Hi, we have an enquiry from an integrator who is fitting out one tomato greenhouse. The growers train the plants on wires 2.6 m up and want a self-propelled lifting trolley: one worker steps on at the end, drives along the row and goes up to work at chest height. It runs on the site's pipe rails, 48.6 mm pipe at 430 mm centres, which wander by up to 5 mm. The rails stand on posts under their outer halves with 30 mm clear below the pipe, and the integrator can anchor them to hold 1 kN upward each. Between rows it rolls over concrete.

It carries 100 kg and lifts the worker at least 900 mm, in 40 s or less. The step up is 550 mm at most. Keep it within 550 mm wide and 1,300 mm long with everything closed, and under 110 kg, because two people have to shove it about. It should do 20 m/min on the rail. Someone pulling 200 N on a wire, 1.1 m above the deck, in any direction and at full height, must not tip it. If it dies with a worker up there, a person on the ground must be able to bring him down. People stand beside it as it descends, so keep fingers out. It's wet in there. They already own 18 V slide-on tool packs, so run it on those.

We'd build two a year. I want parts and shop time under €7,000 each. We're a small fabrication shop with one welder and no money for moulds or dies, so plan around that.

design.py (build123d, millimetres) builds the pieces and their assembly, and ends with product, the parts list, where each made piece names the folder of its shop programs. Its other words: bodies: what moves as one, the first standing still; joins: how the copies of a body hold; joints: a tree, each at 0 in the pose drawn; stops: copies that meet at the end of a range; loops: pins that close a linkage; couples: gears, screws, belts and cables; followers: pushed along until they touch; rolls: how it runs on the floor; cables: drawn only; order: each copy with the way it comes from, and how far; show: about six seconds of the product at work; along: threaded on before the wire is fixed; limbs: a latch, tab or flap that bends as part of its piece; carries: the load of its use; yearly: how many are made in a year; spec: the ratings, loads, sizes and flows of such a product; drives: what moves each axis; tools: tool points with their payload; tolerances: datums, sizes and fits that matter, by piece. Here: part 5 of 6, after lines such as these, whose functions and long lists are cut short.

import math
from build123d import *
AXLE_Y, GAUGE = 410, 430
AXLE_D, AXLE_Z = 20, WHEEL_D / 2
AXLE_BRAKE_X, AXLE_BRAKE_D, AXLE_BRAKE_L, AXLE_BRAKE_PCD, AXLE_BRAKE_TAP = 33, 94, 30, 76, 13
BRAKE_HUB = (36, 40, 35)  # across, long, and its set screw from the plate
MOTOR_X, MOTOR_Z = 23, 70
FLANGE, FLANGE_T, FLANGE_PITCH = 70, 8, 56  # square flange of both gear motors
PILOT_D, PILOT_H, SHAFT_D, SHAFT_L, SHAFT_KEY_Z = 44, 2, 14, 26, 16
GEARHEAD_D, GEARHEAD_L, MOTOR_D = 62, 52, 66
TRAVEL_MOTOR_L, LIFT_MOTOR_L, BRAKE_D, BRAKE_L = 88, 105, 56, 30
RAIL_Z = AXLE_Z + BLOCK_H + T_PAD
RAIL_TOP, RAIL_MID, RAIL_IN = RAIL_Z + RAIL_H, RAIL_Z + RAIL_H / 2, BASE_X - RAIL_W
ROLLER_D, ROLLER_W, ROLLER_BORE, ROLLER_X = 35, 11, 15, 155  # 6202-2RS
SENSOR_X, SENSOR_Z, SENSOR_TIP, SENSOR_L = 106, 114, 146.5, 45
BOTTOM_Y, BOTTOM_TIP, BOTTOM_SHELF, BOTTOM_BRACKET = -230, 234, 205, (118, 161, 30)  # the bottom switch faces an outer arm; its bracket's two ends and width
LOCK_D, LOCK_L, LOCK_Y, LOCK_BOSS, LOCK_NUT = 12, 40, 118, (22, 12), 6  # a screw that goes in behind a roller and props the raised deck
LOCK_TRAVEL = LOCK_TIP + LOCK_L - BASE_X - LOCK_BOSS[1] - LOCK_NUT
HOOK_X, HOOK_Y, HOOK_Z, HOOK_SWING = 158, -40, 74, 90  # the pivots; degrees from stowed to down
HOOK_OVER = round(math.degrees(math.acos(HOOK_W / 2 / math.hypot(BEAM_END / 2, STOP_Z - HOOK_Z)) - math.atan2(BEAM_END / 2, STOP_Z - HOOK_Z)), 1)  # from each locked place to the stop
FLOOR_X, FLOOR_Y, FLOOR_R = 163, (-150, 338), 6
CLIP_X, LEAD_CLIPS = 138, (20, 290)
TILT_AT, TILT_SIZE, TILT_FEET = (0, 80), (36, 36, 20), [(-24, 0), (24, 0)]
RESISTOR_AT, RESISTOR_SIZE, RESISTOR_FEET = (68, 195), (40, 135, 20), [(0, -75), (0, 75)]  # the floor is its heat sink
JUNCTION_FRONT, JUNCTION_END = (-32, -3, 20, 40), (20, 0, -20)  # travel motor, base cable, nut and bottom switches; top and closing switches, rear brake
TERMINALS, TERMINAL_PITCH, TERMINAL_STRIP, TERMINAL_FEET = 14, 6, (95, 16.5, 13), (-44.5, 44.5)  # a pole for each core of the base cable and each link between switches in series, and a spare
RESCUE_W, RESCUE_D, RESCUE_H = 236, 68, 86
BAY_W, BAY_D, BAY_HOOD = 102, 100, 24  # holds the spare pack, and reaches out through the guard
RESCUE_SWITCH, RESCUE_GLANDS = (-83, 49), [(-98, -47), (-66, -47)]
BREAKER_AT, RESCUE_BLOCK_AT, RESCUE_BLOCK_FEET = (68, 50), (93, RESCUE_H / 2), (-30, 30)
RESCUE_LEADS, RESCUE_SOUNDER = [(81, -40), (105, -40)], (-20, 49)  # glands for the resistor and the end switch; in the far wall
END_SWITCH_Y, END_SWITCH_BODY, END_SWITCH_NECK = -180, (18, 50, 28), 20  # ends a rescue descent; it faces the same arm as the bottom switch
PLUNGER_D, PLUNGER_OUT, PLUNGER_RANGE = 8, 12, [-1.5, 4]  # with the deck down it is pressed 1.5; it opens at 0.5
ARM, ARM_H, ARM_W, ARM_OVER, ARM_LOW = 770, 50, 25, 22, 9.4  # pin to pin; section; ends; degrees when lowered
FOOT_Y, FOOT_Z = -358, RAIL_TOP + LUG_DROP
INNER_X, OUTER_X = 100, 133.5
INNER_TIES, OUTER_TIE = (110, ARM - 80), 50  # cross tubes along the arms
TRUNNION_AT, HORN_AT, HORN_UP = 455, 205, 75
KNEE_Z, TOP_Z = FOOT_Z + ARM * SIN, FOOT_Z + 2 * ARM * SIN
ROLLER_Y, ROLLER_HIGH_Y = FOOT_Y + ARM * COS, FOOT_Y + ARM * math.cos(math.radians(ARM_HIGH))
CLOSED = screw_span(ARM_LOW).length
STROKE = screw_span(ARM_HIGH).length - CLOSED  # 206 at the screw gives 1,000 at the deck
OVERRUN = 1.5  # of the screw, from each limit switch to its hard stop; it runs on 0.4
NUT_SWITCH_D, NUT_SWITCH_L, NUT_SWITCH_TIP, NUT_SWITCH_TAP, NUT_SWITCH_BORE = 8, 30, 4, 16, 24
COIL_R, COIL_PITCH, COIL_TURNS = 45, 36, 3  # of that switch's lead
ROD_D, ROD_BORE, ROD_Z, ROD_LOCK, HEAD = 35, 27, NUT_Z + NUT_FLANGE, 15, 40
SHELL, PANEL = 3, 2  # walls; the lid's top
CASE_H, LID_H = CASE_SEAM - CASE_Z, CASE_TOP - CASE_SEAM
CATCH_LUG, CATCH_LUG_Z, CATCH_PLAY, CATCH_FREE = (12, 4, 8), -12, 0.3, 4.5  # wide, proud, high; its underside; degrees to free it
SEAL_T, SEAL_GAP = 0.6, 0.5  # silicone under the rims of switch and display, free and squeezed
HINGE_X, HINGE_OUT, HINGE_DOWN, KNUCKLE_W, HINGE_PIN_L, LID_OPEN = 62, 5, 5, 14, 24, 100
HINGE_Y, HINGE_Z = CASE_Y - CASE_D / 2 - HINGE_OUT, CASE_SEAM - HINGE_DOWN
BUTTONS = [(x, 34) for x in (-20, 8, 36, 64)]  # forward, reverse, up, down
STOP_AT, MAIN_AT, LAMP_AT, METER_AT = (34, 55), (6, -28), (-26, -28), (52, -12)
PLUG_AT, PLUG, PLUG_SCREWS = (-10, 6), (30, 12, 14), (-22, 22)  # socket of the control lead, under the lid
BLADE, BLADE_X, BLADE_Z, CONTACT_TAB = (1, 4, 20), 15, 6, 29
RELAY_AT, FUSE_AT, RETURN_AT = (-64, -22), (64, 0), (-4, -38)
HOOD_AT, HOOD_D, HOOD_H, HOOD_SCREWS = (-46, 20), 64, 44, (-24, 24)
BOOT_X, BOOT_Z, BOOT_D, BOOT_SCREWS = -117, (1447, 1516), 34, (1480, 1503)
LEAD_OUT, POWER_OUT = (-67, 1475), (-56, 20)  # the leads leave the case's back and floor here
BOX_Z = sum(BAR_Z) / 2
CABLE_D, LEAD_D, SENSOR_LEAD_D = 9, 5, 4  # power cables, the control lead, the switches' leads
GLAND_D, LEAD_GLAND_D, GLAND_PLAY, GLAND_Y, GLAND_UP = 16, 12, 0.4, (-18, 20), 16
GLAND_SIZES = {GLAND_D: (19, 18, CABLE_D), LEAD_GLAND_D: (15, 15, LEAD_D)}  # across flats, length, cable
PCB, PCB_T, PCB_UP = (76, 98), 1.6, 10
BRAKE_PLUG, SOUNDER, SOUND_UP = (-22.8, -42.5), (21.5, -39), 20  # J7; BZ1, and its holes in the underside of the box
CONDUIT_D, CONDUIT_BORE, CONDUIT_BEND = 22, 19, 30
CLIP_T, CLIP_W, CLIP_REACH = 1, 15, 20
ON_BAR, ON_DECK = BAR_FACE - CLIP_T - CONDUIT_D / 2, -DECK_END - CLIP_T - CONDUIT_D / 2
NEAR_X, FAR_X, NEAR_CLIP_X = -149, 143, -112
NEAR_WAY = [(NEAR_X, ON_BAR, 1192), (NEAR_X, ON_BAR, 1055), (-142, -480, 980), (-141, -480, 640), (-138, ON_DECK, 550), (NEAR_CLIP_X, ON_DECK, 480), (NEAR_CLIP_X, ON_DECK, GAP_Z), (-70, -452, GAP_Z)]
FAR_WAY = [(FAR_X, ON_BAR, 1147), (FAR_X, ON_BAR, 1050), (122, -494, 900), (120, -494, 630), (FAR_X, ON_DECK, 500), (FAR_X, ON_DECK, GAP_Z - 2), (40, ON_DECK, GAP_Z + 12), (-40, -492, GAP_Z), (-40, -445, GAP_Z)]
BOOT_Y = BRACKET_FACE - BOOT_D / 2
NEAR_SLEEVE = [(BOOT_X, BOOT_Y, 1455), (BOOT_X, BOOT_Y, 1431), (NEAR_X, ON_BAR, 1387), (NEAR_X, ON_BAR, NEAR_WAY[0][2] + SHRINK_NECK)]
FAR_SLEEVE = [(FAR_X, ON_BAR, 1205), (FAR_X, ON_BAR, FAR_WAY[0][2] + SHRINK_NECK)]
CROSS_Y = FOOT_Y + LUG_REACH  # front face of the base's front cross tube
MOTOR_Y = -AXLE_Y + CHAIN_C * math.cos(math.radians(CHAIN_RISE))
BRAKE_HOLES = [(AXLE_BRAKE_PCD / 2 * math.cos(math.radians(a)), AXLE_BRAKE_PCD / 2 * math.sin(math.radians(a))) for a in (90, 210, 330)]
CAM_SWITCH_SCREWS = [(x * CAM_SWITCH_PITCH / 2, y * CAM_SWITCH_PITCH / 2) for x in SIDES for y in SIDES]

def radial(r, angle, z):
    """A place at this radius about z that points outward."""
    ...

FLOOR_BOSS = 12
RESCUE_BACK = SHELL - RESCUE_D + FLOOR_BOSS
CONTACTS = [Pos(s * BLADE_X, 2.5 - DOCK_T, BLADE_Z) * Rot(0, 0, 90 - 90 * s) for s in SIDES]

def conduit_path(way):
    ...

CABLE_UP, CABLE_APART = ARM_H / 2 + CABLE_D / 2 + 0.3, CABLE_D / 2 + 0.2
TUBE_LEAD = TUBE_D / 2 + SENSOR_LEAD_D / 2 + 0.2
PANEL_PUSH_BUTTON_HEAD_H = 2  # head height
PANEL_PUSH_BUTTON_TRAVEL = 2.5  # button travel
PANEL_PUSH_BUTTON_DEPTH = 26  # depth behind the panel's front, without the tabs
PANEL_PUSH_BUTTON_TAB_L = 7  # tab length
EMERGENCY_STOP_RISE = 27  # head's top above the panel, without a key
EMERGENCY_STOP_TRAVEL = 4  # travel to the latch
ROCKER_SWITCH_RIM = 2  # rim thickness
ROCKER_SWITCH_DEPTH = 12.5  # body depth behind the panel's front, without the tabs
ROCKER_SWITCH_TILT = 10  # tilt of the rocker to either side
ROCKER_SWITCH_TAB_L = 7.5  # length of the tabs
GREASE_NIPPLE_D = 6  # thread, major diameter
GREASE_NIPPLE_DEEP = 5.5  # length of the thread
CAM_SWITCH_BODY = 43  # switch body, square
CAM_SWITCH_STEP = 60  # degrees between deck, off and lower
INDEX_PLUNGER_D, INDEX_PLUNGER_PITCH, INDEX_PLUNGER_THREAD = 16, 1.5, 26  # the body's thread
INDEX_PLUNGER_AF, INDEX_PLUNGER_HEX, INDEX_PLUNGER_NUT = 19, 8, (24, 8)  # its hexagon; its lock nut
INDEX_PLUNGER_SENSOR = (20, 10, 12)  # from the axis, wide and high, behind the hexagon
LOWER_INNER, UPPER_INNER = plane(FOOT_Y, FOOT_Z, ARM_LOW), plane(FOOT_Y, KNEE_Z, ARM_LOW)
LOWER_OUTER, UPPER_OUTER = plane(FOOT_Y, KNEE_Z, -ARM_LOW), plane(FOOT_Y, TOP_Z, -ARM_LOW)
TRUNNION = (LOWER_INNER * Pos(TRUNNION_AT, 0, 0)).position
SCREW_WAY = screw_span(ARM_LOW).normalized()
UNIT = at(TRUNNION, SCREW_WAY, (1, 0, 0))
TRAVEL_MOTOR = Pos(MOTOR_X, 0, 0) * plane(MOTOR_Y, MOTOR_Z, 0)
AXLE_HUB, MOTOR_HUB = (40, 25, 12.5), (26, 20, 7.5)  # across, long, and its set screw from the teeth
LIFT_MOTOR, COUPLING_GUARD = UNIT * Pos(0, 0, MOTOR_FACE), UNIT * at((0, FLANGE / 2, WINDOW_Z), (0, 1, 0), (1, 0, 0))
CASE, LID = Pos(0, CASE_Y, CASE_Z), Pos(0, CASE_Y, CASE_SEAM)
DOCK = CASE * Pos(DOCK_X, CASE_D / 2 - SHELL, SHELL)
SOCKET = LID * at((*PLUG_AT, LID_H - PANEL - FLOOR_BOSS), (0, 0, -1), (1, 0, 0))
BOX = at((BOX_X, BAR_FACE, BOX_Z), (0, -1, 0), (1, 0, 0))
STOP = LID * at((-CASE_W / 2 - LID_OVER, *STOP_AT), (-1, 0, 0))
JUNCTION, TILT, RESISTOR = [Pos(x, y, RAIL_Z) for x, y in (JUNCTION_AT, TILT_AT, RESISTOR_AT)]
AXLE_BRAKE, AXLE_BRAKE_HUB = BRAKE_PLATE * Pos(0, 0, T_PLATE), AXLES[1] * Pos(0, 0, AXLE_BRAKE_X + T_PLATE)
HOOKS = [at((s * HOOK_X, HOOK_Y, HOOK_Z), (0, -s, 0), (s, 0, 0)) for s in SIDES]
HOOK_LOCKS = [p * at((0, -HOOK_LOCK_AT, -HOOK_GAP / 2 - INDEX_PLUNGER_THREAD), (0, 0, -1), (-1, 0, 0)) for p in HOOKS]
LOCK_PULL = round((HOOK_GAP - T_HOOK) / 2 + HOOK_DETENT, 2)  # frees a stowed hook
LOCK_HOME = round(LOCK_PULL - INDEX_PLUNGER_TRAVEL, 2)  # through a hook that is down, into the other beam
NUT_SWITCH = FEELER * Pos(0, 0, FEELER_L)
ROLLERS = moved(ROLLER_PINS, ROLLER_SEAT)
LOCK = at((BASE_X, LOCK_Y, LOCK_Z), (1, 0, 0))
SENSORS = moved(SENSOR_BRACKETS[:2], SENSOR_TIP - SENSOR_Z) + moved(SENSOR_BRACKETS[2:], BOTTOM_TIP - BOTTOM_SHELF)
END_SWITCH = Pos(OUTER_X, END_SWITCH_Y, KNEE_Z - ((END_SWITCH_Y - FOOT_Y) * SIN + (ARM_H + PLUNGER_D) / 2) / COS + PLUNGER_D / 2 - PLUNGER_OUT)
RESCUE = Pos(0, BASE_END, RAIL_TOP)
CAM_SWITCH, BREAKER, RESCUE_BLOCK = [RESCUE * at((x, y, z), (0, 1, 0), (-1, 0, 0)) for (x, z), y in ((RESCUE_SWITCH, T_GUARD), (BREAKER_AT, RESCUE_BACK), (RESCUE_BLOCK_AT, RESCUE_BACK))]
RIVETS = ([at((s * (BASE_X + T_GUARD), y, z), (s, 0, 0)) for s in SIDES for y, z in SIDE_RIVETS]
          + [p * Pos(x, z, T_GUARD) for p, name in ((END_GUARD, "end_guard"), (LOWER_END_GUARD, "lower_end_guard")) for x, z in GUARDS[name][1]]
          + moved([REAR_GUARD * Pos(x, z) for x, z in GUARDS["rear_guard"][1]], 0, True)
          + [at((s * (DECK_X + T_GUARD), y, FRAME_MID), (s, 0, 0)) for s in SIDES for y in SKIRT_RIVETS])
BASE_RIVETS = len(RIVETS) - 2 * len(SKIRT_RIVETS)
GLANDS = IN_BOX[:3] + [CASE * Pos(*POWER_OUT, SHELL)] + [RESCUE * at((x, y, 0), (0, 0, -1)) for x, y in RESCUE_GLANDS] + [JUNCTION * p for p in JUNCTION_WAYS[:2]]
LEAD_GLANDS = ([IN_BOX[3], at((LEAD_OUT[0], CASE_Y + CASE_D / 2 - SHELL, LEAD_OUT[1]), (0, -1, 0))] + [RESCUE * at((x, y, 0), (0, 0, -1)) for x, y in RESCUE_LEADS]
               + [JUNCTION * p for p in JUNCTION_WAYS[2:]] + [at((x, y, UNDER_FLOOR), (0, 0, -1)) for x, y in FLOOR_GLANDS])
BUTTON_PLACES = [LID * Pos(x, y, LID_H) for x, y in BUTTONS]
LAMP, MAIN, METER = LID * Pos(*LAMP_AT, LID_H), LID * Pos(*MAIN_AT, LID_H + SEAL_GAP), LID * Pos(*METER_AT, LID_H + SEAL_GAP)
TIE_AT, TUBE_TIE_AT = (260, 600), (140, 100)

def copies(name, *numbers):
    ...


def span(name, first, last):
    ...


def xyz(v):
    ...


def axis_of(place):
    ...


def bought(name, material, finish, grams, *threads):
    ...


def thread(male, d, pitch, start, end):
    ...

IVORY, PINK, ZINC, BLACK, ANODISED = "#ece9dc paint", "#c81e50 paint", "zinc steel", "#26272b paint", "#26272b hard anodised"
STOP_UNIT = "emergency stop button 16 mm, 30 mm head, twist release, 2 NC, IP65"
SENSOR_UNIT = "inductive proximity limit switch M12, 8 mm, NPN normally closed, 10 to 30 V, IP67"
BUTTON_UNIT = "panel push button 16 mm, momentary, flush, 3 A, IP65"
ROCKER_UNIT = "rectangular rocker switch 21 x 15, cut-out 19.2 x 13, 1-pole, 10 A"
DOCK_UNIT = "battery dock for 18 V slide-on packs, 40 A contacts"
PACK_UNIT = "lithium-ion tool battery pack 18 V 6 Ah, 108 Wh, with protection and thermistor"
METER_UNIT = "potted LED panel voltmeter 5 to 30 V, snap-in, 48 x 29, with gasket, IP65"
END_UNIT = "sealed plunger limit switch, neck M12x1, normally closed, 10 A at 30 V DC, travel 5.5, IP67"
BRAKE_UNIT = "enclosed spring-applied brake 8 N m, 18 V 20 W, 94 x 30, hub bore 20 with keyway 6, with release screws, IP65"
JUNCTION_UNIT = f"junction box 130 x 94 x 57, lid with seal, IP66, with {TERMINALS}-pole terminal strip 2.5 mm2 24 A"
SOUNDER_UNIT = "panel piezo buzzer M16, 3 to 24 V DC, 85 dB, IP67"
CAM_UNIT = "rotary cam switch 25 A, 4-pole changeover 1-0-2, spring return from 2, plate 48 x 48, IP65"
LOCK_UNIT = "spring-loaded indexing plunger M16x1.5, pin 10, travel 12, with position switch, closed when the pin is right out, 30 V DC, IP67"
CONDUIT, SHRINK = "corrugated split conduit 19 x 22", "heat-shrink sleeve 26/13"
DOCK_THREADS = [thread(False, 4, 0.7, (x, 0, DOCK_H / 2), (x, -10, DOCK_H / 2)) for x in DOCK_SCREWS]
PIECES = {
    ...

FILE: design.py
    "Motor sprocket": bought("sprocket 08B-1, 10 teeth, bore 14, keyway 5", "steel C45", "steel", 90, thread(False, 5, 0.8, (-MOTOR_HUB[0] / 2, 0, MOTOR_HUB[2]), (-SHAFT_D / 2, 0, MOTOR_HUB[2]))),
    "Chain": bought("roller chain 08B-1, simplex, 40 pitches", "steel", "grey steel", 356),
    "Wheel key": bought("parallel key DIN6885 A 6 x 6 x 32", "steel C45", "bright steel", 9), "Sprocket key": bought("parallel key DIN6885 A 6 x 6 x 20", "steel C45", "bright steel", 5),
    "Motor key": bought("parallel key DIN6885 A 5 x 5 x 16", "steel C45", "bright steel", 3),
    "Wheel washer": bought("large washer ISO7093 M8, 8.4 x 24 x 2", "steel", ZINC, 6), "Wheel screw": {"bought": "ISO4762 M8x20"},
    "Wheel locking washer": bought("wedge-locking washer pair M8, 8.7 x 13.5 x 2.5", "hardened steel", ZINC, 1.5), "Wheel shim": bought("shim ring DIN988 18 x 25 x 1", "steel", "bright steel", 1.9),
    "Block washer": {"bought": "ISO7089 M10"}, "Block bolt": {"bought": "ISO4017 M10x30"}, "Motor screw": {"bought": "ISO4762 M6x20"},
    "Hub set screw": {"bought": "ISO4026 M5x6"}, "Nut set screw": {"bought": "ISO4026 M3x3"}, "Trunnion set screw": {"bought": "ISO4026 M6x12"},
    "Pin washer": {"bought": "ISO7089 M12"}, "Pin lock nut": {"bought": "ISO7040 M12"}, "Bearing nut, thread lock": {"bought": "ISO4035 M16x1"},
    "Spacer screw": {"bought": "ISO4762 M6x80"}, "Flange screw": {"bought": "ISO4762 M6x20"}, "Backup nut pin": {"bought": "ISO2338 4x20"},
    "Wiper ring": {"bought": "ORING 34.4x2.5"}, "Sight plug": bought("rubber plug for a 10 mm hole", "rubber NBR", "black rubber", 0.8),
    "Grease nipple": bought("grease nipple M6, DIN 71412 A, straight", ZINC, ZINC, 3.1, thread(True, GREASE_NIPPLE_D, 1, -GREASE_NIPPLE_DEEP, 0)),
    "Scissor lock screw": {"bought": "ISO4017 M12x40"}, "Lock screw nut": {"bought": "ISO4035 M12"},
    "Hook pin": bought("clevis pin ISO 2341 B 12 x 35", "steel", ZINC, 40), "Hook split pin": bought("split pin ISO 1234 3.2 x 20", "steel", ZINC, 1.4) | {"set": True},

    "Hook lock": bought(LOCK_UNIT, "stainless steel 303", "stainless steel", 55, thread(True, INDEX_PLUNGER_D, INDEX_PLUNGER_PITCH, -INDEX_PLUNGER_THREAD, 0)),
    "Hook lock pin": bought(LOCK_UNIT, "stainless steel 303", "black plastic", 50), "Hook lock nut": {"bought": "ISO4035 M16x1.5"},
    "Hook washer": {"bought": "ISO7089 M12"}, "Brake screw": {"bought": "ISO4762 M6x16", "finish": ZINC},
    "Rear brake": bought(BRAKE_UNIT, "steel", "black paint", 1100, *[thread(False, 6, 1, (x, y, 0), (x, y, AXLE_BRAKE_TAP)) for x, y in BRAKE_HOLES]),
    "Rear brake hub": bought(BRAKE_UNIT, "steel", ZINC, 210, thread(False, 5, 0.8, (-BRAKE_HUB[0] / 2, 0, BRAKE_HUB[2]), (-AXLE_D / 2, 0, BRAKE_HUB[2]))),
    "Tilt switch": bought("two-axis tilt switch, 1.5 degrees, damped, NPN, conducts when level, 10 to 30 V, IP67", "PA6", "black plastic", 60),
    "Closing switch": bought(SENSOR_UNIT.replace("closed", "open"), "nickel brass", "nickel", 25, thread(True, 12, 1, -SENSOR_L, -5)),
    "Nut switch": bought("plunger switch M8x1, normally closed, opens at 1, travel 3, IP67", "stainless steel 304", "stainless steel", 10, thread(True, NUT_SWITCH_D, 1, NUT_SWITCH_TIP, NUT_SWITCH_TIP + NUT_SWITCH_L)),
    "Nut switch lock nut": bought("lock nut M8x1", "nickel brass", "nickel", 3, thread(False, NUT_SWITCH_D, 1, 0, 4)),
    "Rescue end switch": bought(END_UNIT, "PA6", "black plastic", 60, thread(True, 12, 1, -END_SWITCH_NECK, 0)), "Rescue end switch plunger": bought(END_UNIT, "stainless steel 304", "stainless steel", 10),
    "Rescue sounder": bought(SOUNDER_UNIT, "ABS", "black plastic", 6, thread(True, GLAND_D, 1.5, -14, 0)), "Rescue sounder nut": bought(SOUNDER_UNIT, "PA6", "black plastic", 1, thread(False, GLAND_D, 1.5, 0, 4)),
    "Rescue terminal block": bought("terminal block, 3 poles, 20 A", "PA6", "grey plastic", 18),
    "Rescue switch": bought(CAM_UNIT, "pa6", "black plastic", 130, *[thread(False, 4, 0.7, (x, y, 0), (x, y, -12)) for x, y in CAM_SWITCH_SCREWS]),
    "Rescue switch plate": bought(CAM_UNIT, "abs", "yellow plastic", 10), "Rescue switch knob": bought(CAM_UNIT, "pa6", "red plastic", 7),
    "Rescue breaker": bought("thermal circuit breaker 7.5 A, 32 V DC, stays open until the circuit is switched off", "PA6", "black plastic", 25),
    "Rescue resistor": bought("wirewound resistor 1 ohm 100 W, aluminium housed, 165 x 40 x 20, IP65", "aluminium", "aluminium", 250),
    "Spare battery": bought(PACK_UNIT, "ABS", "black plastic", 680), "Spare dock": bought(DOCK_UNIT, "PA6-GF30", "black plastic", 85, *DOCK_THREADS), "Spare dock contact": bought(DOCK_UNIT, "brass C260", "brass", 1.6),
    "Hinge pin": bought("slotted spring pin ISO 8752 3 x 24, heavy duty", "spring steel", "oiled spring steel", 0.8) | {"flexible": True},
    "Rail bolt": {"bought": "ISO7380 M6x40", "finish": ZINC}, "Rail lock nut": {"bought": "ISO7040 M6"}, "Mounting screw": {"bought": "ISO7380 M4x12"}, "Mounting lock nut": {"bought": "ISO10511 M4"},
    "Tapping screw": {"bought": "TAPPING 4.2x13"}, "Deck screw": {"bought": "TAPPING 4.2x19"}, "Board screw": {"bought": "TAPPING 2.9x9.5"}, "Cover screw": {"bought": "TAPPING 2.9x13"},
    "Guard rivet": bought("blind rivet 4 x 8, dome, stainless steel, grip 3 to 5", "stainless steel 304", "stainless steel", 1) | {"set": True},
    "Post plug": bought("ribbed tube plug for round tube 28", "LDPE", "#ece9dc plastic", 3),
    "Limit switch": bought(SENSOR_UNIT, "nickel brass", "nickel", 25, thread(True, 12, 1, -SENSOR_L, -5)), "Limit switch nut": bought("lock nut M12x1", "nickel brass", "nickel", 4, thread(False, 12, 1, 0, 4)),
    "Junction box": bought(JUNCTION_UNIT, "polycarbonate", "grey plastic", 120), "Junction box lid": bought(JUNCTION_UNIT, "polycarbonate", "grey plastic", 65),
    "Junction terminal strip": bought(JUNCTION_UNIT, "PA6", "white plastic", 30), "Terminal strip screw": {"bought": "TAPPING 2.9x19"},
    "Battery": bought(PACK_UNIT, "ABS", "black plastic", 680),
    "Battery dock": bought(DOCK_UNIT, "PA6-GF30", "black plastic", 85, *DOCK_THREADS),
    "Return terminal block": bought("common terminal block, 4 ways, 40 A", "PA6", "blue plastic", 20),
    "Battery dock contact": bought(DOCK_UNIT, "brass C260", "brass", 1.6), "Button socket": bought("keyed socket and plug, 7 poles, with screw terminals", "PA6", "grey plastic", 9),
    "Contactor": bought("DC contactor 40 A, 18 V coil with diode", "PA6", "black plastic", 45), "Fuse holder": bought("blade fuse holder with fuses 20 A and 2 A", "PA6", "black plastic", 25),
    "Command button body": bought(BUTTON_UNIT, "stainless steel 304", "stainless steel", 13.7, thread(True, 16, 1, 0, -15)), "Command button": bought(BUTTON_UNIT, "stainless steel 304", "stainless steel", 2.3),
    "Command button nut": bought(BUTTON_UNIT, "nickel brass", "nickel", 2.4, thread(False, 16, 1, -2, -5)),
    "Emergency stop": bought(STOP_UNIT, "pa6", "black plastic", 5, thread(True, 16, 1, -9.5, -0.5)), "Emergency stop head": bought(STOP_UNIT, "pa6", "red plastic", 6),
    "Emergency stop nut": bought(STOP_UNIT, "pa6", "grey plastic", 1.5, thread(False, 16, 1, -5.9, -2)), "Emergency stop contacts": bought(STOP_UNIT, "pa6", "grey plastic", 5),
    "Power lamp": bought("panel indicator lamp 8 mm, LED, 12 to 24 V DC, green, IP67", "nickel brass", "green plastic", 4.5, thread(True, 8, 0.75, -16, 0)),
    "Lamp nut": bought("panel nut M8x0.75", "nickel brass", "nickel", 0.6, thread(False, 8, 0.75, 0, 2)),
    "Main switch": bought(ROCKER_UNIT, "pa66", "black plastic", 3), "Main switch rocker": bought(ROCKER_UNIT, "pa66", "black plastic", 1),
    "Main switch boot": bought("sealing boot for rocker switch 21 x 15, IP65", "silicone", "#e8e6dc plastic", 1),
    "Voltage display": bought(METER_UNIT, "ABS", "black plastic", 18), "Display gasket": bought(METER_UNIT, "silicone", "black rubber", 0.2),
    "Cable gland": bought("cable gland M16, 5 to 10 mm", "PA6", "black plastic", 6, thread(True, GLAND_D, 1.5, -8, 0)), "Gland nut": bought("lock nut M16x1.5", "PA6", "black plastic", 1, thread(False, GLAND_D, 1.5, 0, 4)),
    "Lead gland": bought("cable gland M12, 4 to 7 mm", "PA6", "black plastic", 4, thread(True, LEAD_GLAND_D, 1.5, -8, 0)),
    "Lead gland nut": bought("lock nut M12x1.5", "PA6", "black plastic", 1, thread(False, LEAD_GLAND_D, 1.5, 0, 4)),
    "Near lead sleeve": bought(SHRINK + ", 285 long", "LDPE", "black plastic", 18) | {"flexible": True}, "Far lead sleeve": bought(SHRINK + ", 70 long", "LDPE", "black plastic", 4.5) | {"flexible": True},
    **{name: bought("cable tie 4.8 x 200", "PA6", "black plastic", 1.3) | {"flexible": True} for name in ("Twin cable tie", "Tube cable tie")},
    "Cup band": bought("worm-drive hose clip 25 to 40, 12 wide", "stainless steel 304", "stainless steel", 9) | {"flexible": True},
    "Near conduit": bought(CONDUIT + ", 830 long", "PP", "#d6ca96 plastic", 70) | {"flexible": True}, "Far conduit": bought(CONDUIT + ", 950 long", "PP", "#d6ca96 plastic", 80) | {"flexible": True},
    "Conduit clip": bought("nylon P-clip 22 x 15", "PA6", "black plastic", 3) | {"flexible": True}, "Cable tie": bought("cable tie 4.8 x 200", "PA6", "black plastic", 1.3) | {"flexible": True},
}


def pivot(first, last):
    return span("Pivot pin", first, last) + span("Pin washer", first, last) + span("Pin lock nut", first, last)


def bushed(first, last):
    return span("Bush sleeve", first, last) + span("Pivot bush", 2 * first - 1, 2 * last)


def roller_fittings(first):
    return [c for name in ("Roller sleeve", "Roller pin", "Roller inner ring", "Roller circlip") for c in span(name, first, first + 1)] + span("Pin washer", first + 12, first + 13) + span("Pin lock nut", first + 12, first + 13)


def wheel_fittings(first):
    return [c for name in ("Wheel shim", "Wheel key", "Wheel washer", "Wheel locking washer", "Wheel screw", "Pillow block inner ring") for c in span(name, first, first + 1)] + span("Pillow block set screw", 2 * first - 1, 2 * first + 2)


COMMANDS = ("forward button", "reverse button", "up button", "down button")
HOOK_NAMES = ("near hook", "far hook")
BODIES = {
    "base": span("Base rail", 1, 2),
    "front axle": ["Axle-1", "Axle sprocket-1", "Sprocket key-1", "Hub set screw-1"] + span("Drive wheel", 1, 2) + wheel_fittings(1),
    "rear axle": ["Axle-2", "Rear brake hub-1", "Sprocket key-2", "Hub set screw-5"] + span("Idler wheel", 1, 2) + wheel_fittings(3),
    "travel pinion": ["Travel motor shaft-1", "Motor sprocket-1", "Motor key-1", "Hub set screw-2"],
    "lower inner arms": span("Trunnion arm", 1, 2) + span("Inner cross tube", 1, 2) + bushed(1, 8) + span("Cable tie", 5, 6) + span("Twin cable tie", 1, 2),
    "lower outer arms": span("Scissor arm", 1, 2) + ["Outer cross tube-1"] + span("Pin sleeve", 3, 6) + pivot(3, 6) + roller_fittings(1),
    "upper inner arms": span("Scissor arm", 3, 4) + span("Inner cross tube", 3, 4) + span("Horn", 1, 2) + span("Horn cap", 1, 2) + bushed(9, 14) + roller_fittings(3),
    "upper outer arms": span("Scissor arm", 5, 6) + ["Outer cross tube-2"] + span("Pin sleeve", 7, 10) + bushed(15, 16) + pivot(7, 10) + span("Cable tie", 1, 4),
    **{f"roller {n}": [f"Roller outer ring-{n}"] for n in range(1, 5)},
    "screw housing": ["Thrust yoke-1", "Motor spacer-1", "Coupling guard-1", "Lift motor-1", "Outer tube-1", "Tube flange-1", "Guide cap-1", "Wiper ring-1", "Grease nipple-1", "Sight plug-1"]
    + span("Thrust bearing outer ring", 1, 2) + span("Mounting screw", 7, 8) + span("Spacer screw", 1, 4) + span("Flange screw", 1, 4) + span("Trunnion pin", 1, 2) + span("Trunnion set screw", 1, 2)
    + span("Tube cable tie", 1, 2),
    "screw": ["Lead screw-1", "Bearing nut, thread lock-1", "Coupling-1", "Lift motor shaft-1"] + span("Thrust bearing inner ring", 1, 2) + span("Motor key", 2, 3) + span("Hub set screw", 3, 4),
    "push rod": ["Lift nut-1", "Backup nut-1", "Push tube-1", "Push head-1", "Wear feeler-1", "Nut switch-1", "Nut switch lock nut-1"]
    + span("Backup nut pin", 1, 3) + span("Nut set screw", 1, 2) + span("Trunnion pin", 3, 4) + span("Trunnion set screw", 3, 4),
    "deck": [c for name, count in {
        "Deck side tube": 2, "Deck front tube": 1, "Deck cross tube": 3, "Post socket": 4, "Gusset": 6, "Deck board": 1, "Tread plate": 1, "Deck screw": 6, "Upper side guard": 2,
        "Front post": 1, "Bracket post": 1, "Rear post": 2, "Top rail": 2, "Middle rail": 2, "Cross rail": 1, "Post plug": 4, "Rail bolt": 19, "Rail lock nut": 19, "Box bar": 2, "Case bracket": 1, "Battery case": 1, "Hinge pin": 2,
        "Battery dock": 1, "Battery dock contact": 2, "Battery": 1, "Contactor": 1, "Fuse holder": 1, "Cable hood": 1, "Lead boot": 1, "Clip cup": 1, "Cup band": 2, "Control box": 1, "Control board": 1, "Board screw": 4,
        "Box cover": 1, "Window pane": 1, "Cover screw": 4, "Cable gland": 4, "Gland nut": 4, "Mounting screw": 6, "Mounting lock nut": 6, "Near conduit": 1, "Far conduit": 1, "Conduit clip": 4,
        "Lead gland": 2, "Lead gland nut": 2, "Near lead sleeve": 1, "Far lead sleeve": 1, "Box gasket": 1, "Return terminal block": 1,
    }.items() for c in span(name, 1, count)] + span("Pivot lug", 3, 4) + span("Pin sleeve", 11, 12) + span("Roller channel", 3, 4) + pivot(11, 12)
    + span("Guard rivet", BASE_RIVETS + 1, len(RIVETS)) + span("Tapping screw", 5, 16) + span("Mounting screw", 9, 10) + ["Tapping screw-19"],
    "lid": ["Case lid-1", "Emergency stop-1", "Emergency stop nut-1", "Emergency stop contacts-1", "Power lamp-1", "Lamp nut-1", "Main switch-1", "Voltage display-1", "Button socket-1"]
    + span("Command button body", 1, 4) + span("Command button nut", 1, 4) + span("Tapping screw", 17, 18) + ["Main switch boot-1", "Display gasket-1"],
    **{name: [f"Command button-{n}"] for n, name in enumerate(COMMANDS, 1)},
    "stop button": ["Emergency stop head-1"],
    "main switch": ["Main switch rocker-1"],
    "rescue end switch": ["Rescue end switch plunger-1"],
    "scissor lock": ["Scissor lock screw-1"],
    "rescue switch": ["Rescue switch knob-1"],
    **{name: [f"Rail hook-{n}"] for n, name in enumerate(HOOK_NAMES, 1)},
    **{name + " lock": [f"Hook lock pin-{n}"] for n, name in enumerate(HOOK_NAMES, 1)},
}


def joined(how, firsts, seconds):
    return [[a, b, how] for a, b in zip(firsts, seconds)]


FRONT_POSTS = ["Front post-1", "Bracket post-1"]
# All welds are MIG fillets; the handrail's are TIG.
JOINS = (
    joined("weld", copies("Base rail", 1, 2, 1, 2), copies("Front cross tube", 1, 1) + copies("Rear cross tube", 1, 1))
    + joined("weld", span("Bearing pad", 1, 4), copies("Base rail", 1, 2, 1, 2))
    + joined("weld", span("Roller channel", 1, 4), span("Base rail", 1, 2) + span("Deck side tube", 1, 2))
    + joined("weld", span("Pivot lug", 1, 4) + ["Motor plate-1"], copies("Front cross tube", 1, 1) + copies("Deck cross tube", 1, 1) + ["Front cross tube-1"])
    + joined("weld", span("Switch bracket", 1, 2) + span("Bottom switch bracket", 1, 2) + ["Lock boss-1"], copies("Base rail", 2, 2, 2, 2) + ["Roller channel-2"])
    + joined("weld", copies("Floor plate", 1, 1) + ["Brake plate-1"] + span("Horn cap", 1, 2), span("Base rail", 1, 2) + ["Rear cross tube-1"] + span("Horn", 1, 2))
    + joined("weld", copies("Hook beam", 1, 1, 2, 2) * 2, span("Base rail", 1, 2) * 2 + span("Hook stop", 1, 2) * 2)
    + joined("weld", span("Pin sleeve", 1, 12), span("Pivot lug", 1, 2) + copies("Scissor arm", 1, 2) * 2 + copies("Scissor arm", 5, 6) * 2 + span("Pivot lug", 3, 4))
    + joined("weld", span("Bush sleeve", 1, 16), span("Trunnion arm", 1, 2) * 4 + span("Scissor arm", 3, 4) * 2 + span("Horn", 1, 2) + span("Scissor arm", 5, 6))
    + joined("weld", span("Roller sleeve", 1, 4) + span("Horn", 1, 2), span("Scissor arm", 1, 4) + span("Scissor arm", 3, 4))
    + joined("weld", copies("Inner cross tube", 1, 1, 2, 2, 3, 3, 4, 4), span("Trunnion arm", 1, 2) * 2 + span("Scissor arm", 3, 4) * 2)
    + joined("weld", copies("Outer cross tube", 1, 1, 2, 2), copies("Scissor arm", 1, 2, 5, 6))
    + joined("weld", span("Post socket", 1, 4) * 2, span("Deck side tube", 1, 2) * 2 + copies("Deck front tube", 1, 1) + copies("Deck cross tube", 3, 3))
    + joined("weld", copies("Deck cross tube", 1, 1, 2, 2), span("Deck side tube", 1, 2) * 2)
    + joined("weld", span("Gusset", 1, 6) * 2, copies("Post socket", 1, 2, 3, 4, 1, 2) + span("Deck side tube", 1, 2) * 2 + copies("Deck front tube", 1, 1))
    + joined("weld", span("Top rail", 1, 2) * 2 + copies("Cross rail", 1, 1), FRONT_POSTS + span("Rear post", 1, 2) + FRONT_POSTS)
    + joined("weld", span("Middle rail", 1, 2) * 2, FRONT_POSTS + span("Rear post", 1, 2))
    + [["Push tube-1", "Push head-1", "weld"], ["Outer tube-1", "Tube flange-1", "weld"], ["Lift nut-1", "Push tube-1", "press"], ["Window pane-1", "Box cover-1", "glue"]]
    + joined("press", span("Pivot bush", 1, 32), copies("Bush sleeve", *[n // 2 + 1 for n in range(32)]))
    + joined("press", span("Thrust bearing outer ring", 1, 2) + span("Thrust bearing inner ring", 1, 2), copies("Thrust yoke", 1, 1) + copies("Lead screw", 1, 1))
    + joined("press", span("Roller inner ring", 1, 4), span("Roller pin", 1, 4))
    + joined("press", span("Backup nut pin", 1, 3) + ["Sight plug-1"], copies("Lift nut", 1, 1, 1) + ["Guide cap-1"])
    + joined("press", span("Post plug", 1, 4) + span("Hinge pin", 1, 2), FRONT_POSTS + span("Rear post", 1, 2) + copies("Battery case", 1, 1))
    + [["Main switch-1", "Case lid-1", "snap"], ["Voltage display-1", "Case lid-1", "snap"], ["Battery-1", "Battery dock-1", "rests"], ["Spare battery-1", "Spare dock-1", "rests"]]
    + [["Rescue box-1", "Rear guard-1", "glue"]]  # screwed on over a bead of sealant
    + joined("glue", span("Corner flap", 1, 2) + ["Wear feeler-1"], copies("End guard", 1, 1) + ["Backup nut-1"])  # silicone adhesive; retaining compound
    + joined("press", ["Near lead sleeve-1", "Far lead sleeve-1"], ["Near conduit-1", "Far conduit-1"])  # shrunk on
    + joined("clamp", span("Cup band", 1, 2) * 2, copies("Front post", 1, 1) + copies("Clip cup", 1, 1))
    + joined("clamp", span("Conduit clip", 1, 4), ["Near conduit-1", "Far conduit-1"] * 2)
    + joined("tie", span("Cable tie", 1, 6) + span("Twin cable tie", 1, 2) + span("Tube cable tie", 1, 2), copies("Scissor arm", 5, 5, 6, 6) + span("Trunnion arm", 1, 2) * 2 + copies("Outer tube", 1, 1))
)

X_AXIS, MID_Y = [1, 0, 0], (FOOT_Y + ROLLER_Y) / 2


def hinge(name, on, moves, y, z, x=0):
    return {"name": name, "type": "hinge", "on": on, "moves": moves, "at": xyz((x, y, z)), "axis": X_AXIS}


def pushed(name, place, height, travel):
    return {"name": name, "type": "slide", "on": "lid", "moves": name, "at": xyz((place * Pos(0, 0, height)).position), "axis": xyz(-Plane(place).z_dir), "range": [0, travel]}


LIFT_TOP, LIFT_RANGE = round(STROKE, 2), [-OVERRUN, round(STROKE + OVERRUN, 2)]
LOCK_TURNS, LOCK_OUT = [round(travel / 1.75 * 360) for travel in (LOCK_TRAVEL, LOCK_TRAVEL - LOCK_L - 1)]
ROLLER_PLACES = [(p * Pos(0, 0, ROLLER_W / 2)).position for p in ROLLERS]
JOINTS = [
    hinge("travel", "base", "front axle", -AXLE_Y, AXLE_Z),
    hinge("idler axle", "base", "rear axle", AXLE_Y, AXLE_Z),
    hinge("travel motor", "base", "travel pinion", MOTOR_Y, MOTOR_Z),
    hinge("foot pivot", "base", "lower inner arms", FOOT_Y, FOOT_Z),
    hinge("lower cross", "lower inner arms", "lower outer arms", MID_Y, (FOOT_Z + KNEE_Z) / 2),
    hinge("front knee", "lower outer arms", "upper inner arms", FOOT_Y, KNEE_Z),
    hinge("upper cross", "upper inner arms", "upper outer arms", MID_Y, (KNEE_Z + TOP_Z) / 2),
    hinge("deck pivot", "upper outer arms", "deck", FOOT_Y, TOP_Z),
    hinge("trunnion", "lower inner arms", "screw housing", TRUNNION.Y, TRUNNION.Z),
    {"name": "lift", "type": "slide", "on": "screw housing", "moves": "push rod", "at": xyz(TRUNNION + SCREW_WAY * ROD_Z), "axis": [*SCREW_WAY], "range": LIFT_RANGE},
    {"name": "lift screw", "type": "hinge", "on": "screw housing", "moves": "screw", "at": xyz(TRUNNION), "axis": [*SCREW_WAY]},
    *[hinge(f"roller {n}", "lower outer arms" if n < 3 else "upper inner arms", f"roller {n}", p.Y, p.Z, p.X) for n, p in enumerate(ROLLER_PLACES, 1)],
    hinge("case lid", "deck", "lid", HINGE_Y, HINGE_Z) | {"range": [0, LID_OPEN], "after": {"lid catch": CATCH_FREE}, "holds_by": ["Case lid-1", "Battery case-1"]},
    {"name": "rescue end switch", "type": "slide", "on": "base", "moves": "rescue end switch", "at": xyz(END_SWITCH.position), "axis": [0, 0, -1], "range": PLUNGER_RANGE},
    {"name": "scissor lock", "type": "screw", "pitch": 1.75, "on": "base", "moves": "scissor lock", "at": xyz(LOCK.position), "axis": [-1, 0, 0], "range": [LOCK_OUT, LOCK_TURNS], "after": {"lift": LIFT_TOP}, "comes_out": True},
    {"name": "rescue switch", "type": "hinge", "on": "base", "moves": "rescue switch", "at": xyz(CAM_SWITCH.position), "axis": [0, -1, 0], "range": [0, 2 * CAM_SWITCH_STEP]},
    *[{"name": name, "type": "hinge", "on": "base", "moves": name, "at": xyz(p.position), "axis": axis_of(p), "range": [-HOOK_OVER, HOOK_SWING + HOOK_OVER],
       "after": {name + " lock": LOCK_PULL}, "holds_by": [f"Hook lock pin-{n}", f"Rail hook-{n}"]} for n, (name, p) in enumerate(zip(HOOK_NAMES, HOOKS), 1)],
    *[{"name": name + " lock", "type": "slide", "on": "base", "moves": name + " lock", "at": xyz(p.position), "axis": axis_of(p), "range": [LOCK_HOME, LOCK_PULL],
       "after": {name: HOOK_SWING}} for name, p in zip(HOOK_NAMES, HOOK_LOCKS)],
    *[pushed(name, place, PANEL_PUSH_BUTTON_HEAD_H, PANEL_PUSH_BUTTON_TRAVEL) for name, place in zip(COMMANDS, BUTTON_PLACES)],
    pushed("stop button", STOP, EMERGENCY_STOP_RISE, EMERGENCY_STOP_TRAVEL),
    {"name": "main switch", "type": "hinge", "on": "lid", "moves": "main switch", "at": xyz((MAIN * Pos(0, 0, ROCKER_SWITCH_RIM / 2)).position), "axis": [0, 1, 0], "range": [0, 2 * ROCKER_SWITCH_TILT]},
]


def on(body, place, point=(0, 0, 0), way=(0, 0, 1)):
    """A cable's point and direction, given in a place's coordinates."""
    p = Plane(place)
    return [body, xyz(p.from_local_coords(point)), xyz((p.from_local_coords(way) - p.origin).normalized())]


def free(body, point, way):
    return [body, xyz(point), xyz(Vector(way).normalized())]


def through_conduit(way, skip=0):
    path = conduit_path(way)
    count = round(path.length / 25)
    return [free("deck", path @ (n / count), path % (n / count)) for n in range(skip, count + 1)]


def down_the_scissor(s):
    """From under the deck along an upper outer arm, round the rear knee and onto a lower inner arm."""
    return [free("deck", (s * 50, FOOT_Y - 12, TOP_Z + 4), (0, 1, 0.2)), on("upper outer arms", UPPER_OUTER, (OUTER_TIE, CABLE_UP + 3, s * 56), (1, 0, s * 0.4)),
            *[on("upper outer arms", UPPER_OUTER, (a, CABLE_UP, s * OUTER_X), (1, 0, 0)) for a in (160, *TIE_AT, ARM + 12)],
            on("upper outer arms", UPPER_OUTER, (ARM + 50, 4, s * (OUTER_X + INNER_X) / 2), (0.3, -1, -s * 0.4)),
            *[on("lower inner arms", LOWER_INNER, (a, -CABLE_UP, s * INNER_X), (-1, 0, 0)) for a in (ARM - 70, TIE_AT[1])]]


def cable(d, *points):
    return {"d": d, "finish": "black rubber", "through": list(points)}


def in_case(x, y, z, way):
    return on("deck", CASE, (x, y, z), way)


def in_lid(x, y, z, way):
    return on("lid", LID, (x, y, z), way)


LIFT_TAIL = -FLANGE_T - GEARHEAD_L - LIFT_MOTOR_L + 16
TRAVEL_TAIL = -FLANGE_T - GEARHEAD_L - TRAVEL_MOTOR_L + 16
BUTTON_TABS = LID_H - PANEL_PUSH_BUTTON_DEPTH - PANEL_PUSH_BUTTON_TAB_L
ROCKER_TABS = LID_H + SEAL_GAP - ROCKER_SWITCH_DEPTH - ROCKER_SWITCH_TAB_L
SIGNAL_TABS = [(BUTTONS[0][0] - 4, BUTTONS[0][1])] + [(x + 4, y) for x, y in BUTTONS]  # the common lead, then one for each button


def button_wire(start, end):
    """Hangs in a bight between two terminals."""
    middle, way = (Vector(start) + Vector(end)) / 2, Vector(end) - Vector(start)
    return cable(1.5, in_lid(*start, (0, 0, -1)), in_lid(middle.X, middle.Y, BUTTON_TABS - 10, (way.X, way.Y, 0)), in_lid(*end, (0, 0, 1)))


def over_hinge(x):
    """Down the front walls of lid and case, so that a lead is long enough for the open lid."""
    return [in_lid(x, -48, 26, (0, 0, -1)), in_case(x, -48, CASE_H - 12, (0, 0, -1))]


CLIP_Z = RAIL_Z + CLIP_T + CONDUIT_D / 2
GLAND_L, LEAD_GLAND_L = GLAND_SIZES[GLAND_D][1], GLAND_SIZES[LEAD_GLAND_D][1]
SOCKET_TABS = [(PLUG_AT[0] + 4 * n, PLUG_AT[1], LID_H - PANEL - FLOOR_BOSS - PLUG[2]) for n in range(-3, 4)]  # RUN, the coil, then those of the buttons


def backward(points):
    return [[body, point, [-c for c in way]] for body, point, way in points[::-1]]


def to_rescue_switch(side, gland):
    """Down the near inner arm, through a slack loop at its foot, and along the base rail."""
    off, x = side * CABLE_APART, gland.position.X
    return [*[on("lower inner arms", LOWER_INNER, (a, -CABLE_UP, off - INNER_X), (-1, 0, 0)) for a in (360, TIE_AT[0], 195)],
            free("base", (0.8 * off - 119, -225, 131 - 0.7 * off), (-0.7, 0, -0.7)), *[free("base", (off - CLIP_X, y, CLIP_Z), (0, 1, 0)) for y in (-182, *LEAD_CLIPS)],
            free("base", ((off - CLIP_X + x) / 2, FLOOR_Y[1] + 6, CLIP_Z - 4), (0.8 + 0.2 * side, 1, -0.25)),
            free("base", (x, AXLE_Y - 2, 92), (0, 1, 0)), *[on("base", gland, (0, 0, z), (0, 0, -1)) for z in (GLAND_L, CAM_SWITCH_BODY / 2 - RESCUE_SWITCH[1])]]


def into_junction(gland, length=LEAD_GLAND_L):
    """Through its gland and onto the terminal strip."""
    (x, y, z), (half_x, half_y) = gland.position - JUNCTION.position, [size / 2 for size in TERMINAL_STRIP[:2]]
    side = math.copysign(1, y)
    end, way = ((0.7 * x, side * half_y), (0, -side)) if x < half_x else ((half_x - 8, side * half_y), (-1, -side)) if abs(y) > half_y else ((half_x, y), (-1, 0))
    return [*[on("base", gland, (0, 0, depth), (0, 0, -1)) for depth in (length, -8)], on("base", JUNCTION, (*end, z), (*way, 0))]


def from_hook_lock(lock, gland):
    """Under the floor, and up through its gland."""
    reach, wide, high = INDEX_PLUNGER_SENSOR
    return [on("base", lock, (reach, 0, INDEX_PLUNGER_HEX + high / 2), (1, 0, 0)), *[on("base", gland, (0, 0, z), (0, 0, -1)) for z in (LEAD_GLAND_L, -8)]]


def along_rail(x, z):
    """Forward through both clips on the far side, this far off their middles."""
    return [free("base", (CLIP_X + x, y, CLIP_Z + z), (0, -1, 0)) for y in LEAD_CLIPS[::-1]]


def round_the_ram():
    """Quarter turns of a coil, from behind the push head down to the outer tube."""
    return [on("push rod" if n < 2 * COIL_TURNS else "screw housing", UNIT * Rot(0, 0, 90 * n), (0, -COIL_R, CLOSED - HEAD / 2 - n * COIL_PITCH / 4), (2 * math.pi * COIL_R, 0, -COIL_PITCH)) for n in range(1, 4 * COIL_TURNS)]


def round_the_foot(side, gland, last):
    """Down the far inner arm, and through a slack loop to the front of the junction box."""
    x = INNER_X + side * CABLE_APART
    return [*[on("lower inner arms", LOWER_INNER, (a, -CABLE_UP, x), (-1, 0, 0)) for a in (TIE_AT[0], last)],
            free("base", ((x + gland.position.X) / 2, FOOT_Y + last - 42, RAIL_TOP + 2), (-1, 0, -0.1)), free("base", (gland.position.X, FOOT_Y + last + 12, gland.position.Z + 5), (0, 1, -0.2))]


def to_rescue_block(gland, side):
    return [*[on("base", gland, (0, 0, z), (0, 0, -1)) for z in (LEAD_GLAND_L, -8)], in_rescue(RESCUE_BLOCK_AT[0] + side * 8, RESCUE_BACK + 11, RESCUE_BLOCK_AT[1], (-side * 0.5, 0, 1))]


def in_rescue(x, y, z, way):
    return on("base", RESCUE, (x, y, z), way)


def from_spare_pack(side):
    return [in_rescue(side * 42, -90, 16.5, (0, 1, 0)), in_rescue(side * 43, -64, 14, (0, 1, -0.1)), in_rescue(side * 49.5, -42, 12, (side * 0.5, 1, 0))]


# Supply rails
#   18 V, 20 A: pack + > 20 A fuse > the contactor's two studs > power lead, 2 x 2.5 > J1 of the control board.
#   0 V: pack - > return terminal block > the power lead's second core, the lamp and the display.
#   18 V, 2 A: 2 A fuse > main switch > lamp, voltage display and both contacts of the emergency stop. Either contact alone takes the power from both drives:
#     the first > contactor coil > control lead > J6 > Q12; the second, RUN, 0.2 A > control lead > J6 > precharge, switches and regulators.
#     A coasting motor cannot feed RUN, so both bridges go dead and all three brakes close at once, even behind a welded contactor.
#   12 V and 5 V, 0.1 A: the board's regulators, for its gate drivers, its gates and its controller.
#   18 V, 7.5 A, at the base: spare pack > breaker > end switch > rescue switch for the lift brake; > 1 ohm resistor, with the sounder across it > rescue switch for the lift motor.
#     It needs nothing on the deck. Lowering takes 5 A, 25 W in the resistor; a jam takes 15 A, and the breaker opens before the resistor has warmed by 25 K.
# Loads and inputs; the two motors never run together
#   Lift motor, 13 A with the payload, 17 A rated, 22 A peak: bridge Q1 to Q4 with its shunt > J2 > lift cable, 4 x 2.5, by the near conduit and the left arms > rescue switch > motor cable, 4 x 2.5.
#   Lift brake, 0.6 A: fuse F3 and Q10, which follows the bridge's enable > screw terminal J7 > lift cable > rescue switch > motor cable.
#   Rescue switch, worked from the ground: 1 gives the lift to the deck, 0 cuts it off, and 2, while held, lowers it from the spare pack in 45 s, until the end switch opens.
#   Travel motor, 10 A rated, 20 A peak: bridge Q5 to Q8 with its shunt > J3 > base cable, 2 x 1.5 + 8 x 0.25, by the far conduit and the right arms > junction box.
#   Travel brake, 0.6 A, and rear brake, 1.1 A: fuse F2 and Q9, which follows the bridge's enable > J5 > base cable. Each gives 8 N m at its axle: 2 m/s2 when laden.
#   Top, bottom, closing and tilt switches: fuse F1 > J5 > base cable. Each conducts in its safe state, so a broken core stops or slows the trolley.
#     The nut switch lies in series with the top one, and the switches of both hook locks with the tilt switch's output; a lock's switch closes only with its pin through a hook that is down.
#   Four hold-to-run buttons > button socket > control lead, 7 x 0.25, through the boot > J6 > controller, and gates U10 to U13, which stop the drives without it.
# The controller must be programmed through J4, with its watchdog on:
#   to close the contactor after the precharge, and refuse to run if the 18 V rail does not step up then;
#   to interlock the buttons, limit the currents, want a fresh press after a stop, ramp travel at 0.5 m/s2 and hold it to 0.15 m/s unless the closing switch conducts;
#   when tilted or not hooked on, to allow no lifting and no travel with the deck raised, and to sound BZ1 if the deck is raised or sent up;
#   to sound BZ1 on every descent, stop at the closing switch for 3 s and want a fresh press before the guards close;
#   to allow only lowering if the closing switch is open at the bottom, or still conducts after 10 s of lifting.
# Each lead is one cable to its unit or to the board's edge, without the last run of its cores to their terminals
CABLES = [
    cable(CABLE_D, on("deck", GLANDS[0], (0, 0, -22)), on("deck", GLANDS[0], (0, 0, GLAND_L)), *through_conduit(NEAR_WAY, 5), *down_the_scissor(-1), *to_rescue_switch(-1, GLANDS[4])),
    cable(CABLE_D, *backward(to_rescue_switch(1, GLANDS[5])), on("lower inner arms", LOWER_INNER, (TRUNNION_AT - 48, -44, -88), (1, -0.7, 0.5)),
          on("screw housing", UNIT, (-60, -12, -130), (0, 0.2, -1)), on("screw housing", LIFT_MOTOR, (-66, 0, LIFT_TAIL + 45), (0, 0, -1)), on("screw housing", LIFT_MOTOR, (-MOTOR_D / 2 - 4, 0, LIFT_TAIL), (1, 0, 0))),
    cable(CABLE_D, on("deck", GLANDS[2], (0, 0, -22)), on("deck", GLANDS[2], (0, 0, GLAND_L + 2)), free("deck", (72, -505, 1195), (0.3, 0, 1)), free("deck", (112, -502, 1240), (1, 0, 0)),
          free("deck", (FAR_X, ON_BAR, FAR_SLEEVE[0][2]), (0, 0, -1)), *through_conduit(FAR_WAY), *down_the_scissor(1),
          *round_the_foot(1, GLANDS[7], 145), *into_junction(GLANDS[7], GLAND_L)),
    cable(CABLE_D, in_case(RELAY_AT[0] + 8, RELAY_AT[1] + 15, 48, (0, 1, 0)), *[on("deck", GLANDS[3], (0, 0, z), (0, 0, -1)) for z in (GLAND_L, -6)],
          in_case(HOOD_AT[0] + 18, HOOD_AT[1], 18 - HOOD_H, (1, 0, 0)), in_case(HOOD_AT[0] + 40, HOOD_AT[1], 18 - HOOD_H, (1, 0, 0)), free("deck", (46, -540, 1345), (0, 0, -1)), free("deck", (48, -530, 1180), (0.3, 0.2, -1)),
          free("deck", (57, -510, 1138), (0, 0.2, -1)), on("deck", GLANDS[1], (0, 0, GLAND_L + 2), (0, 0, -1)), on("deck", GLANDS[1], (0, 0, -22), (0, 0, -1))),

    cable(LEAD_D, on("lid", SOCKET, (-PLUG[0] / 2, 0, 10), (-1, 0, 0)), in_lid(-50, -18, 48, (-0.1, -1, 0)), *over_hinge(-52), in_case(-60, -26, 65, (-0.2, 1, 0)),
          *[on("deck", LEAD_GLANDS[1], (0, 0, z), (0, 0, -1)) for z in (LEAD_GLAND_L, -8)], free("deck", (LEAD_OUT[0] - 15, -491, LEAD_OUT[1]), (-1, 0, 0)), free("deck", (BOOT_X + 14, BOOT_Y + 2, LEAD_OUT[1]), (-1, -0.5, 0)),
          *through_conduit(NEAR_SLEEVE), free("deck", (NEAR_X, ON_BAR, BOX_Z + 42), (0, 0, -1)),
          on("deck", LEAD_GLANDS[0], (0, 0, LEAD_GLAND_L), (0, 0, -1)), on("deck", LEAD_GLANDS[0], (0, 0, -22), (0, 0, -1))),
    cable(7, on("base", TRAVEL_MOTOR, (-MOTOR_D / 2 - 4, 0, TRAVEL_TAIL), (-1, 0, 0)), free("base", (-92, CROSS_Y - 10, 88), (0.5, -0.3, 0.6)), free("base", (-66, CROSS_Y - 16, RAIL_TOP - 10), (0.4, 0.3, 1)),
          free("base", (-50, CROSS_Y + 16, RAIL_TOP + 7), (0.3, 1, 0)), free("base", (JUNCTION_FRONT[0], CROSS_Y + 90, RAIL_MID + 4), (0, 1, -0.2)), *into_junction(GLANDS[6], GLAND_L)),
    # The nut switch's lead is a coiled cord round the ram, which takes up the stroke; then it loops past the trunnion
    cable(SENSOR_LEAD_D, on("push rod", NUT_SWITCH, (0, 0, NUT_SWITCH_TIP + NUT_SWITCH_L)), on("push rod", NUT_SWITCH, (0, -17, NUT_SWITCH_L + 21), (0, -1, 0)),
          on("push rod", UNIT, (0, -COIL_R, CLOSED + 10), (0, 0, -1)), *round_the_ram(), *[on("screw housing", UNIT, (0, -TUBE_LEAD, z), (0, 0, -1)) for z in TUBE_TIE_AT],
          on("screw housing", UNIT, (-45, -58, 50), (-0.3, -1, 0)), on("lower inner arms", LOWER_INNER, (345, -CABLE_UP - 10, 40), (-0.7, 0, 1)),
          *round_the_foot(-1, LEAD_GLANDS[4], 155), *into_junction(LEAD_GLANDS[4])),
    cable(SENSOR_LEAD_D, on("base", SENSORS[2], (0, 0, -SENSOR_L), (0, 0, -1)), free("base", (OUTER_X - 6, BOTTOM_Y + 6, RAIL_TOP - 6), (-0.4, 0.3, -1)), free("base", (75, -172, CLIP_Z - 4), (-1, 1, 0)),
          *into_junction(LEAD_GLANDS[5])),
    cable(SENSOR_LEAD_D, on("base", SENSORS[1], (0, 0, -SENSOR_L), (0, 0, -1)), on("base", SENSORS[1], (0, -16, -SENSOR_L - 15), (0, -1, 0)), on("base", SENSORS[1], (-2, -62, 8 - SENSOR_L), (0, -1, 0.45)),
          *into_junction(LEAD_GLANDS[6])),
    cable(SENSOR_LEAD_D, on("base", SENSORS[0], (0, 0, -SENSOR_L), (0, 0, -1)), on("base", SENSORS[0], (0, -16, -SENSOR_L - 15), (0, -1, 0)), on("base", SENSORS[0], (7, -54, 5 - SENSOR_L), (0.5, -1, 0.35)),
          *along_rail(-5, -3), *into_junction(LEAD_GLANDS[7])),
    cable(LEAD_D, on("base", AXLE_BRAKE * radial(AXLE_BRAKE_D / 2, 120, AXLE_BRAKE_L / 2)), free("base", (80, 358, RAIL_MID), (1, -0.7, 0.1)), *along_rail(0, 7.5), *into_junction(LEAD_GLANDS[8])),
    cable(SENSOR_LEAD_D, on("base", TILT, (0, -TILT_SIZE[1] / 2, TILT_SIZE[2] / 2), (0, -1, 0)), *into_junction(LEAD_GLANDS[9])),
    *[cable(SENSOR_LEAD_D, *from_hook_lock(lock, LEAD_GLANDS[floor]), *into_junction(LEAD_GLANDS[box])) for lock, floor, box in zip(HOOK_LOCKS, (12, 13), (11, 10))],
    # Rescue circuit: the end switch lies between the block's top and middle poles, the resistor and the sounder between its middle and bottom ones
    cable(LEAD_D, on("base", END_SWITCH, (0, 15, -END_SWITCH_NECK - END_SWITCH_BODY[2]), (0, 0, -1)), free("base", (CLIP_X + 5, END_SWITCH_Y + 80, CLIP_Z - 2), (0, 1, 0)), *backward(along_rail(5, -2.5)),
          free("base", (CLIP_X, AXLE_Y - 16, CLIP_Z - 5), (-0.3, 1, 0)), free("base", (114, AXLE_Y + 23, CLIP_Z - 5), (-0.6, 1, 0)), *to_rescue_block(LEAD_GLANDS[3], 1)),
    cable(LEAD_D, on("base", RESISTOR, (10, RESISTOR_SIZE[1] / 2, RESISTOR_SIZE[2] / 2), (0, 1, 0)), free("base", (RESCUE_LEADS[0][0], AXLE_Y + 20, CLIP_Z - 5), (0, 1, 0)), *to_rescue_block(LEAD_GLANDS[2], -1)),
    *[cable(1.5, on("base", RESCUE, (RESCUE_W / 2 - 14, RESCUE_SOUNDER[0], RESCUE_SOUNDER[1] + up), (-1, 0, 0)), in_rescue(RESCUE_BLOCK_AT[0] + 4, RESCUE_BACK + 16, z, (0, -1, 0))) for up, z in ((3, 46), (-3, 29))],
    cable(3, *from_spare_pack(1), in_rescue(58, -22, 15, (0.3, 1, 0.4)), in_rescue(65, -10, 29, (0.2, 0, 1)), in_rescue(BREAKER_AT[0], RESCUE_BACK + 30, 41, (0, -1, 0))),
    cable(3, in_rescue(BREAKER_AT[0], RESCUE_BACK + 30, 60, (0, 1, 0)), in_rescue(80, -11, 60, (1, 0, 0)), in_rescue(RESCUE_BLOCK_AT[0], RESCUE_BACK + 16, 60, (0, -1, 0))),
    *[cable(3, in_rescue(x, RESCUE_BACK + 16, z, (0, 1, 0)), in_rescue(x - 6, -9, z - 10, (-0.7, 0.1, -0.7)), *[in_rescue(s * BAY_W / 2, -8, lane, (-1, 0, 0)) for s in (1, -1)], in_rescue(end, -23, 27.5, (0, -0.3, 1)))
      for x, z, lane, end in ((RESCUE_BLOCK_AT[0], 25, 9.4, -94), (RESCUE_BLOCK_AT[0] - 3, 42, 12.5, -72))],
    cable(3, *from_spare_pack(-1), in_rescue(-62, -31, 14, (-1, 0.3, 0.3)), in_rescue(-72, -32, 27.5, (0, 0, 1))),
    cable(4, on("deck", DOCK * CONTACTS[1], (CONTACT_TAB, 0, 0.5), (1, 0, 0)), in_case(FUSE_AT[0], FUSE_AT[1] + 22, 24, (0, -1, 0))),
    cable(4, in_case(FUSE_AT[0], FUSE_AT[1] - 12, 45, (0, 0, 1)), in_case(35, -42, 66, (-1, 0, 0)), in_case(-35, -42, 74, (-1, 0, 0)), in_case(RELAY_AT[0] + 8, RELAY_AT[1] - 8, 57, (0, 0, -1))),
    cable(4, on("deck", DOCK * CONTACTS[0], (CONTACT_TAB - 2, 0, 1), (0, 0, 1)), in_case(-42, 26, 26, (0, -1, 0)), in_case(-42, -18, 26, (0, -1, 0)), in_case(RETURN_AT[0] - 17, RETURN_AT[1], 26, (1, 0, 0))),
    # The power lead's 0 V core
    cable(3, in_case(RETURN_AT[0] - 10, RETURN_AT[1] + 3, 35, (0, 0, 1)), in_case(-30, -27, 49, (-1, 0.5, 0)), in_case(-43, -10, 48, (-0.3, 1, 0)), in_case(-52, 2, 46, (-1, 1, -0.2))),
    cable(2, in_lid(*SOCKET_TABS[1], (0, 0, -1)), in_lid(-30, -14, 32, (-0.4, -1, 0)), in_lid(-40, -36, 37, (-0.3, -1, 0)), *over_hinge(-44), in_case(-58, -34, 78, (-1, 0.8, 0)),
          in_case(RELAY_AT[0] - 8, RELAY_AT[1] + 2, 57, (0, 0, -1))),
    cable(2, in_lid(MAIN_AT[0] + 7, MAIN_AT[1], ROCKER_TABS, (0, 0, -1)), in_lid(40, -44, 42, (1, -0.3, 0)), *over_hinge(66), in_case(70, -20, 66, (0, 1, 0)), in_case(FUSE_AT[0], FUSE_AT[1] + 10, 45, (0, 0, -1))),
    cable(2, in_lid(*MAIN_AT, ROCKER_TABS, (0, 0, -1)), in_lid(-18, -14, 38, (-1, 0.6, 0)), in_lid(-42, 18, 41, (-0.2, 1, 0.3)), on("lid", STOP, (4.4, 6.7, -34), (0, 0, 1))),
    cable(2, on("lid", STOP, (-4.4, 6.7, -34), (0, 0, -1)), in_lid(-46, 22, 58, (-0.3, -1, 0)), in_lid(-68, -26, 56, (-0.2, -1, 0)), *over_hinge(-74), in_case(RELAY_AT[0] - 8, RELAY_AT[1] - 8, 57, (0, 0, -1))),
    cable(2, on("lid", STOP, (4.4, 6, -34), (0, 0, -1)), on("lid", STOP, (0, 0, -41.5), (-0.7, -1, 0)), on("lid", STOP, (-4.4, -6.7, -34), (0, 0, 1))),
    cable(2, on("lid", STOP, (4.4, -6.7, -34), (0, 0, -1)), in_lid(-40, 30, 36, (0.5, -1, -0.8)), in_lid(-29, 13, 31, (0.7, -1, 0)), in_lid(*SOCKET_TABS[0], (0, 0, 1))),
    cable(2, in_lid(MAIN_AT[0], MAIN_AT[1] + 1, ROCKER_TABS, (0, 0, -1)), in_lid(30, -18, 32, (1, 0.3, 0)), in_lid(METER_AT[0], METER_AT[1] + 4, ROCKER_TABS, (0, 0, 1))),
    cable(2, in_lid(MAIN_AT[0], MAIN_AT[1] - 1, ROCKER_TABS, (0, 0, -1)), in_lid(-10, -30, 36, (-1, 0, 0)), in_lid(LAMP_AT[0] + 2, LAMP_AT[1], LID_H - 18, (0, 0, 1))),
    cable(2, in_lid(METER_AT[0], METER_AT[1] - 4, ROCKER_TABS, (0, 0, -1)), in_lid(10, -38, 30, (-1, 0, 0)), in_lid(LAMP_AT[0] - 2, LAMP_AT[1] + 1, LID_H - 18, (0, 0, 1))),
    cable(2, in_lid(LAMP_AT[0] - 2, LAMP_AT[1] - 1, LID_H - 18, (0, 0, -1)), in_lid(-16, -45, 44, (1, -0.5, 0)), in_lid(16, -48, 42, (1, 0, -0.1)), *over_hinge(30), in_case(RETURN_AT[0] + 6, RETURN_AT[1] - 4, 35, (0, 0, -1))),
    # The brake's two cores branch off the lift cable inside the box
    cable(3, on("deck", BOX, (-PCB[0] / 2 - 1, GLAND_Y[0] - 2, GLAND_UP), (0, -1, 0)), on("deck", BOX, (-34, -30, 24), (1, -0.3, 0.2)), on("deck", BOX, (BRAKE_PLUG[0], BRAKE_PLUG[1] + 6, PCB_UP + PCB_T + 5), (0, -1, 0))),
    *[button_wire((a[0] - 4, a[1], BUTTON_TABS), (b[0] - 4, b[1], BUTTON_TABS)) for a, b in zip(BUTTONS, BUTTONS[1:])],
    *[button_wire((*tab, BUTTON_TABS), end) for tab, end in zip(SIGNAL_TABS, SOCKET_TABS[2:])],
]
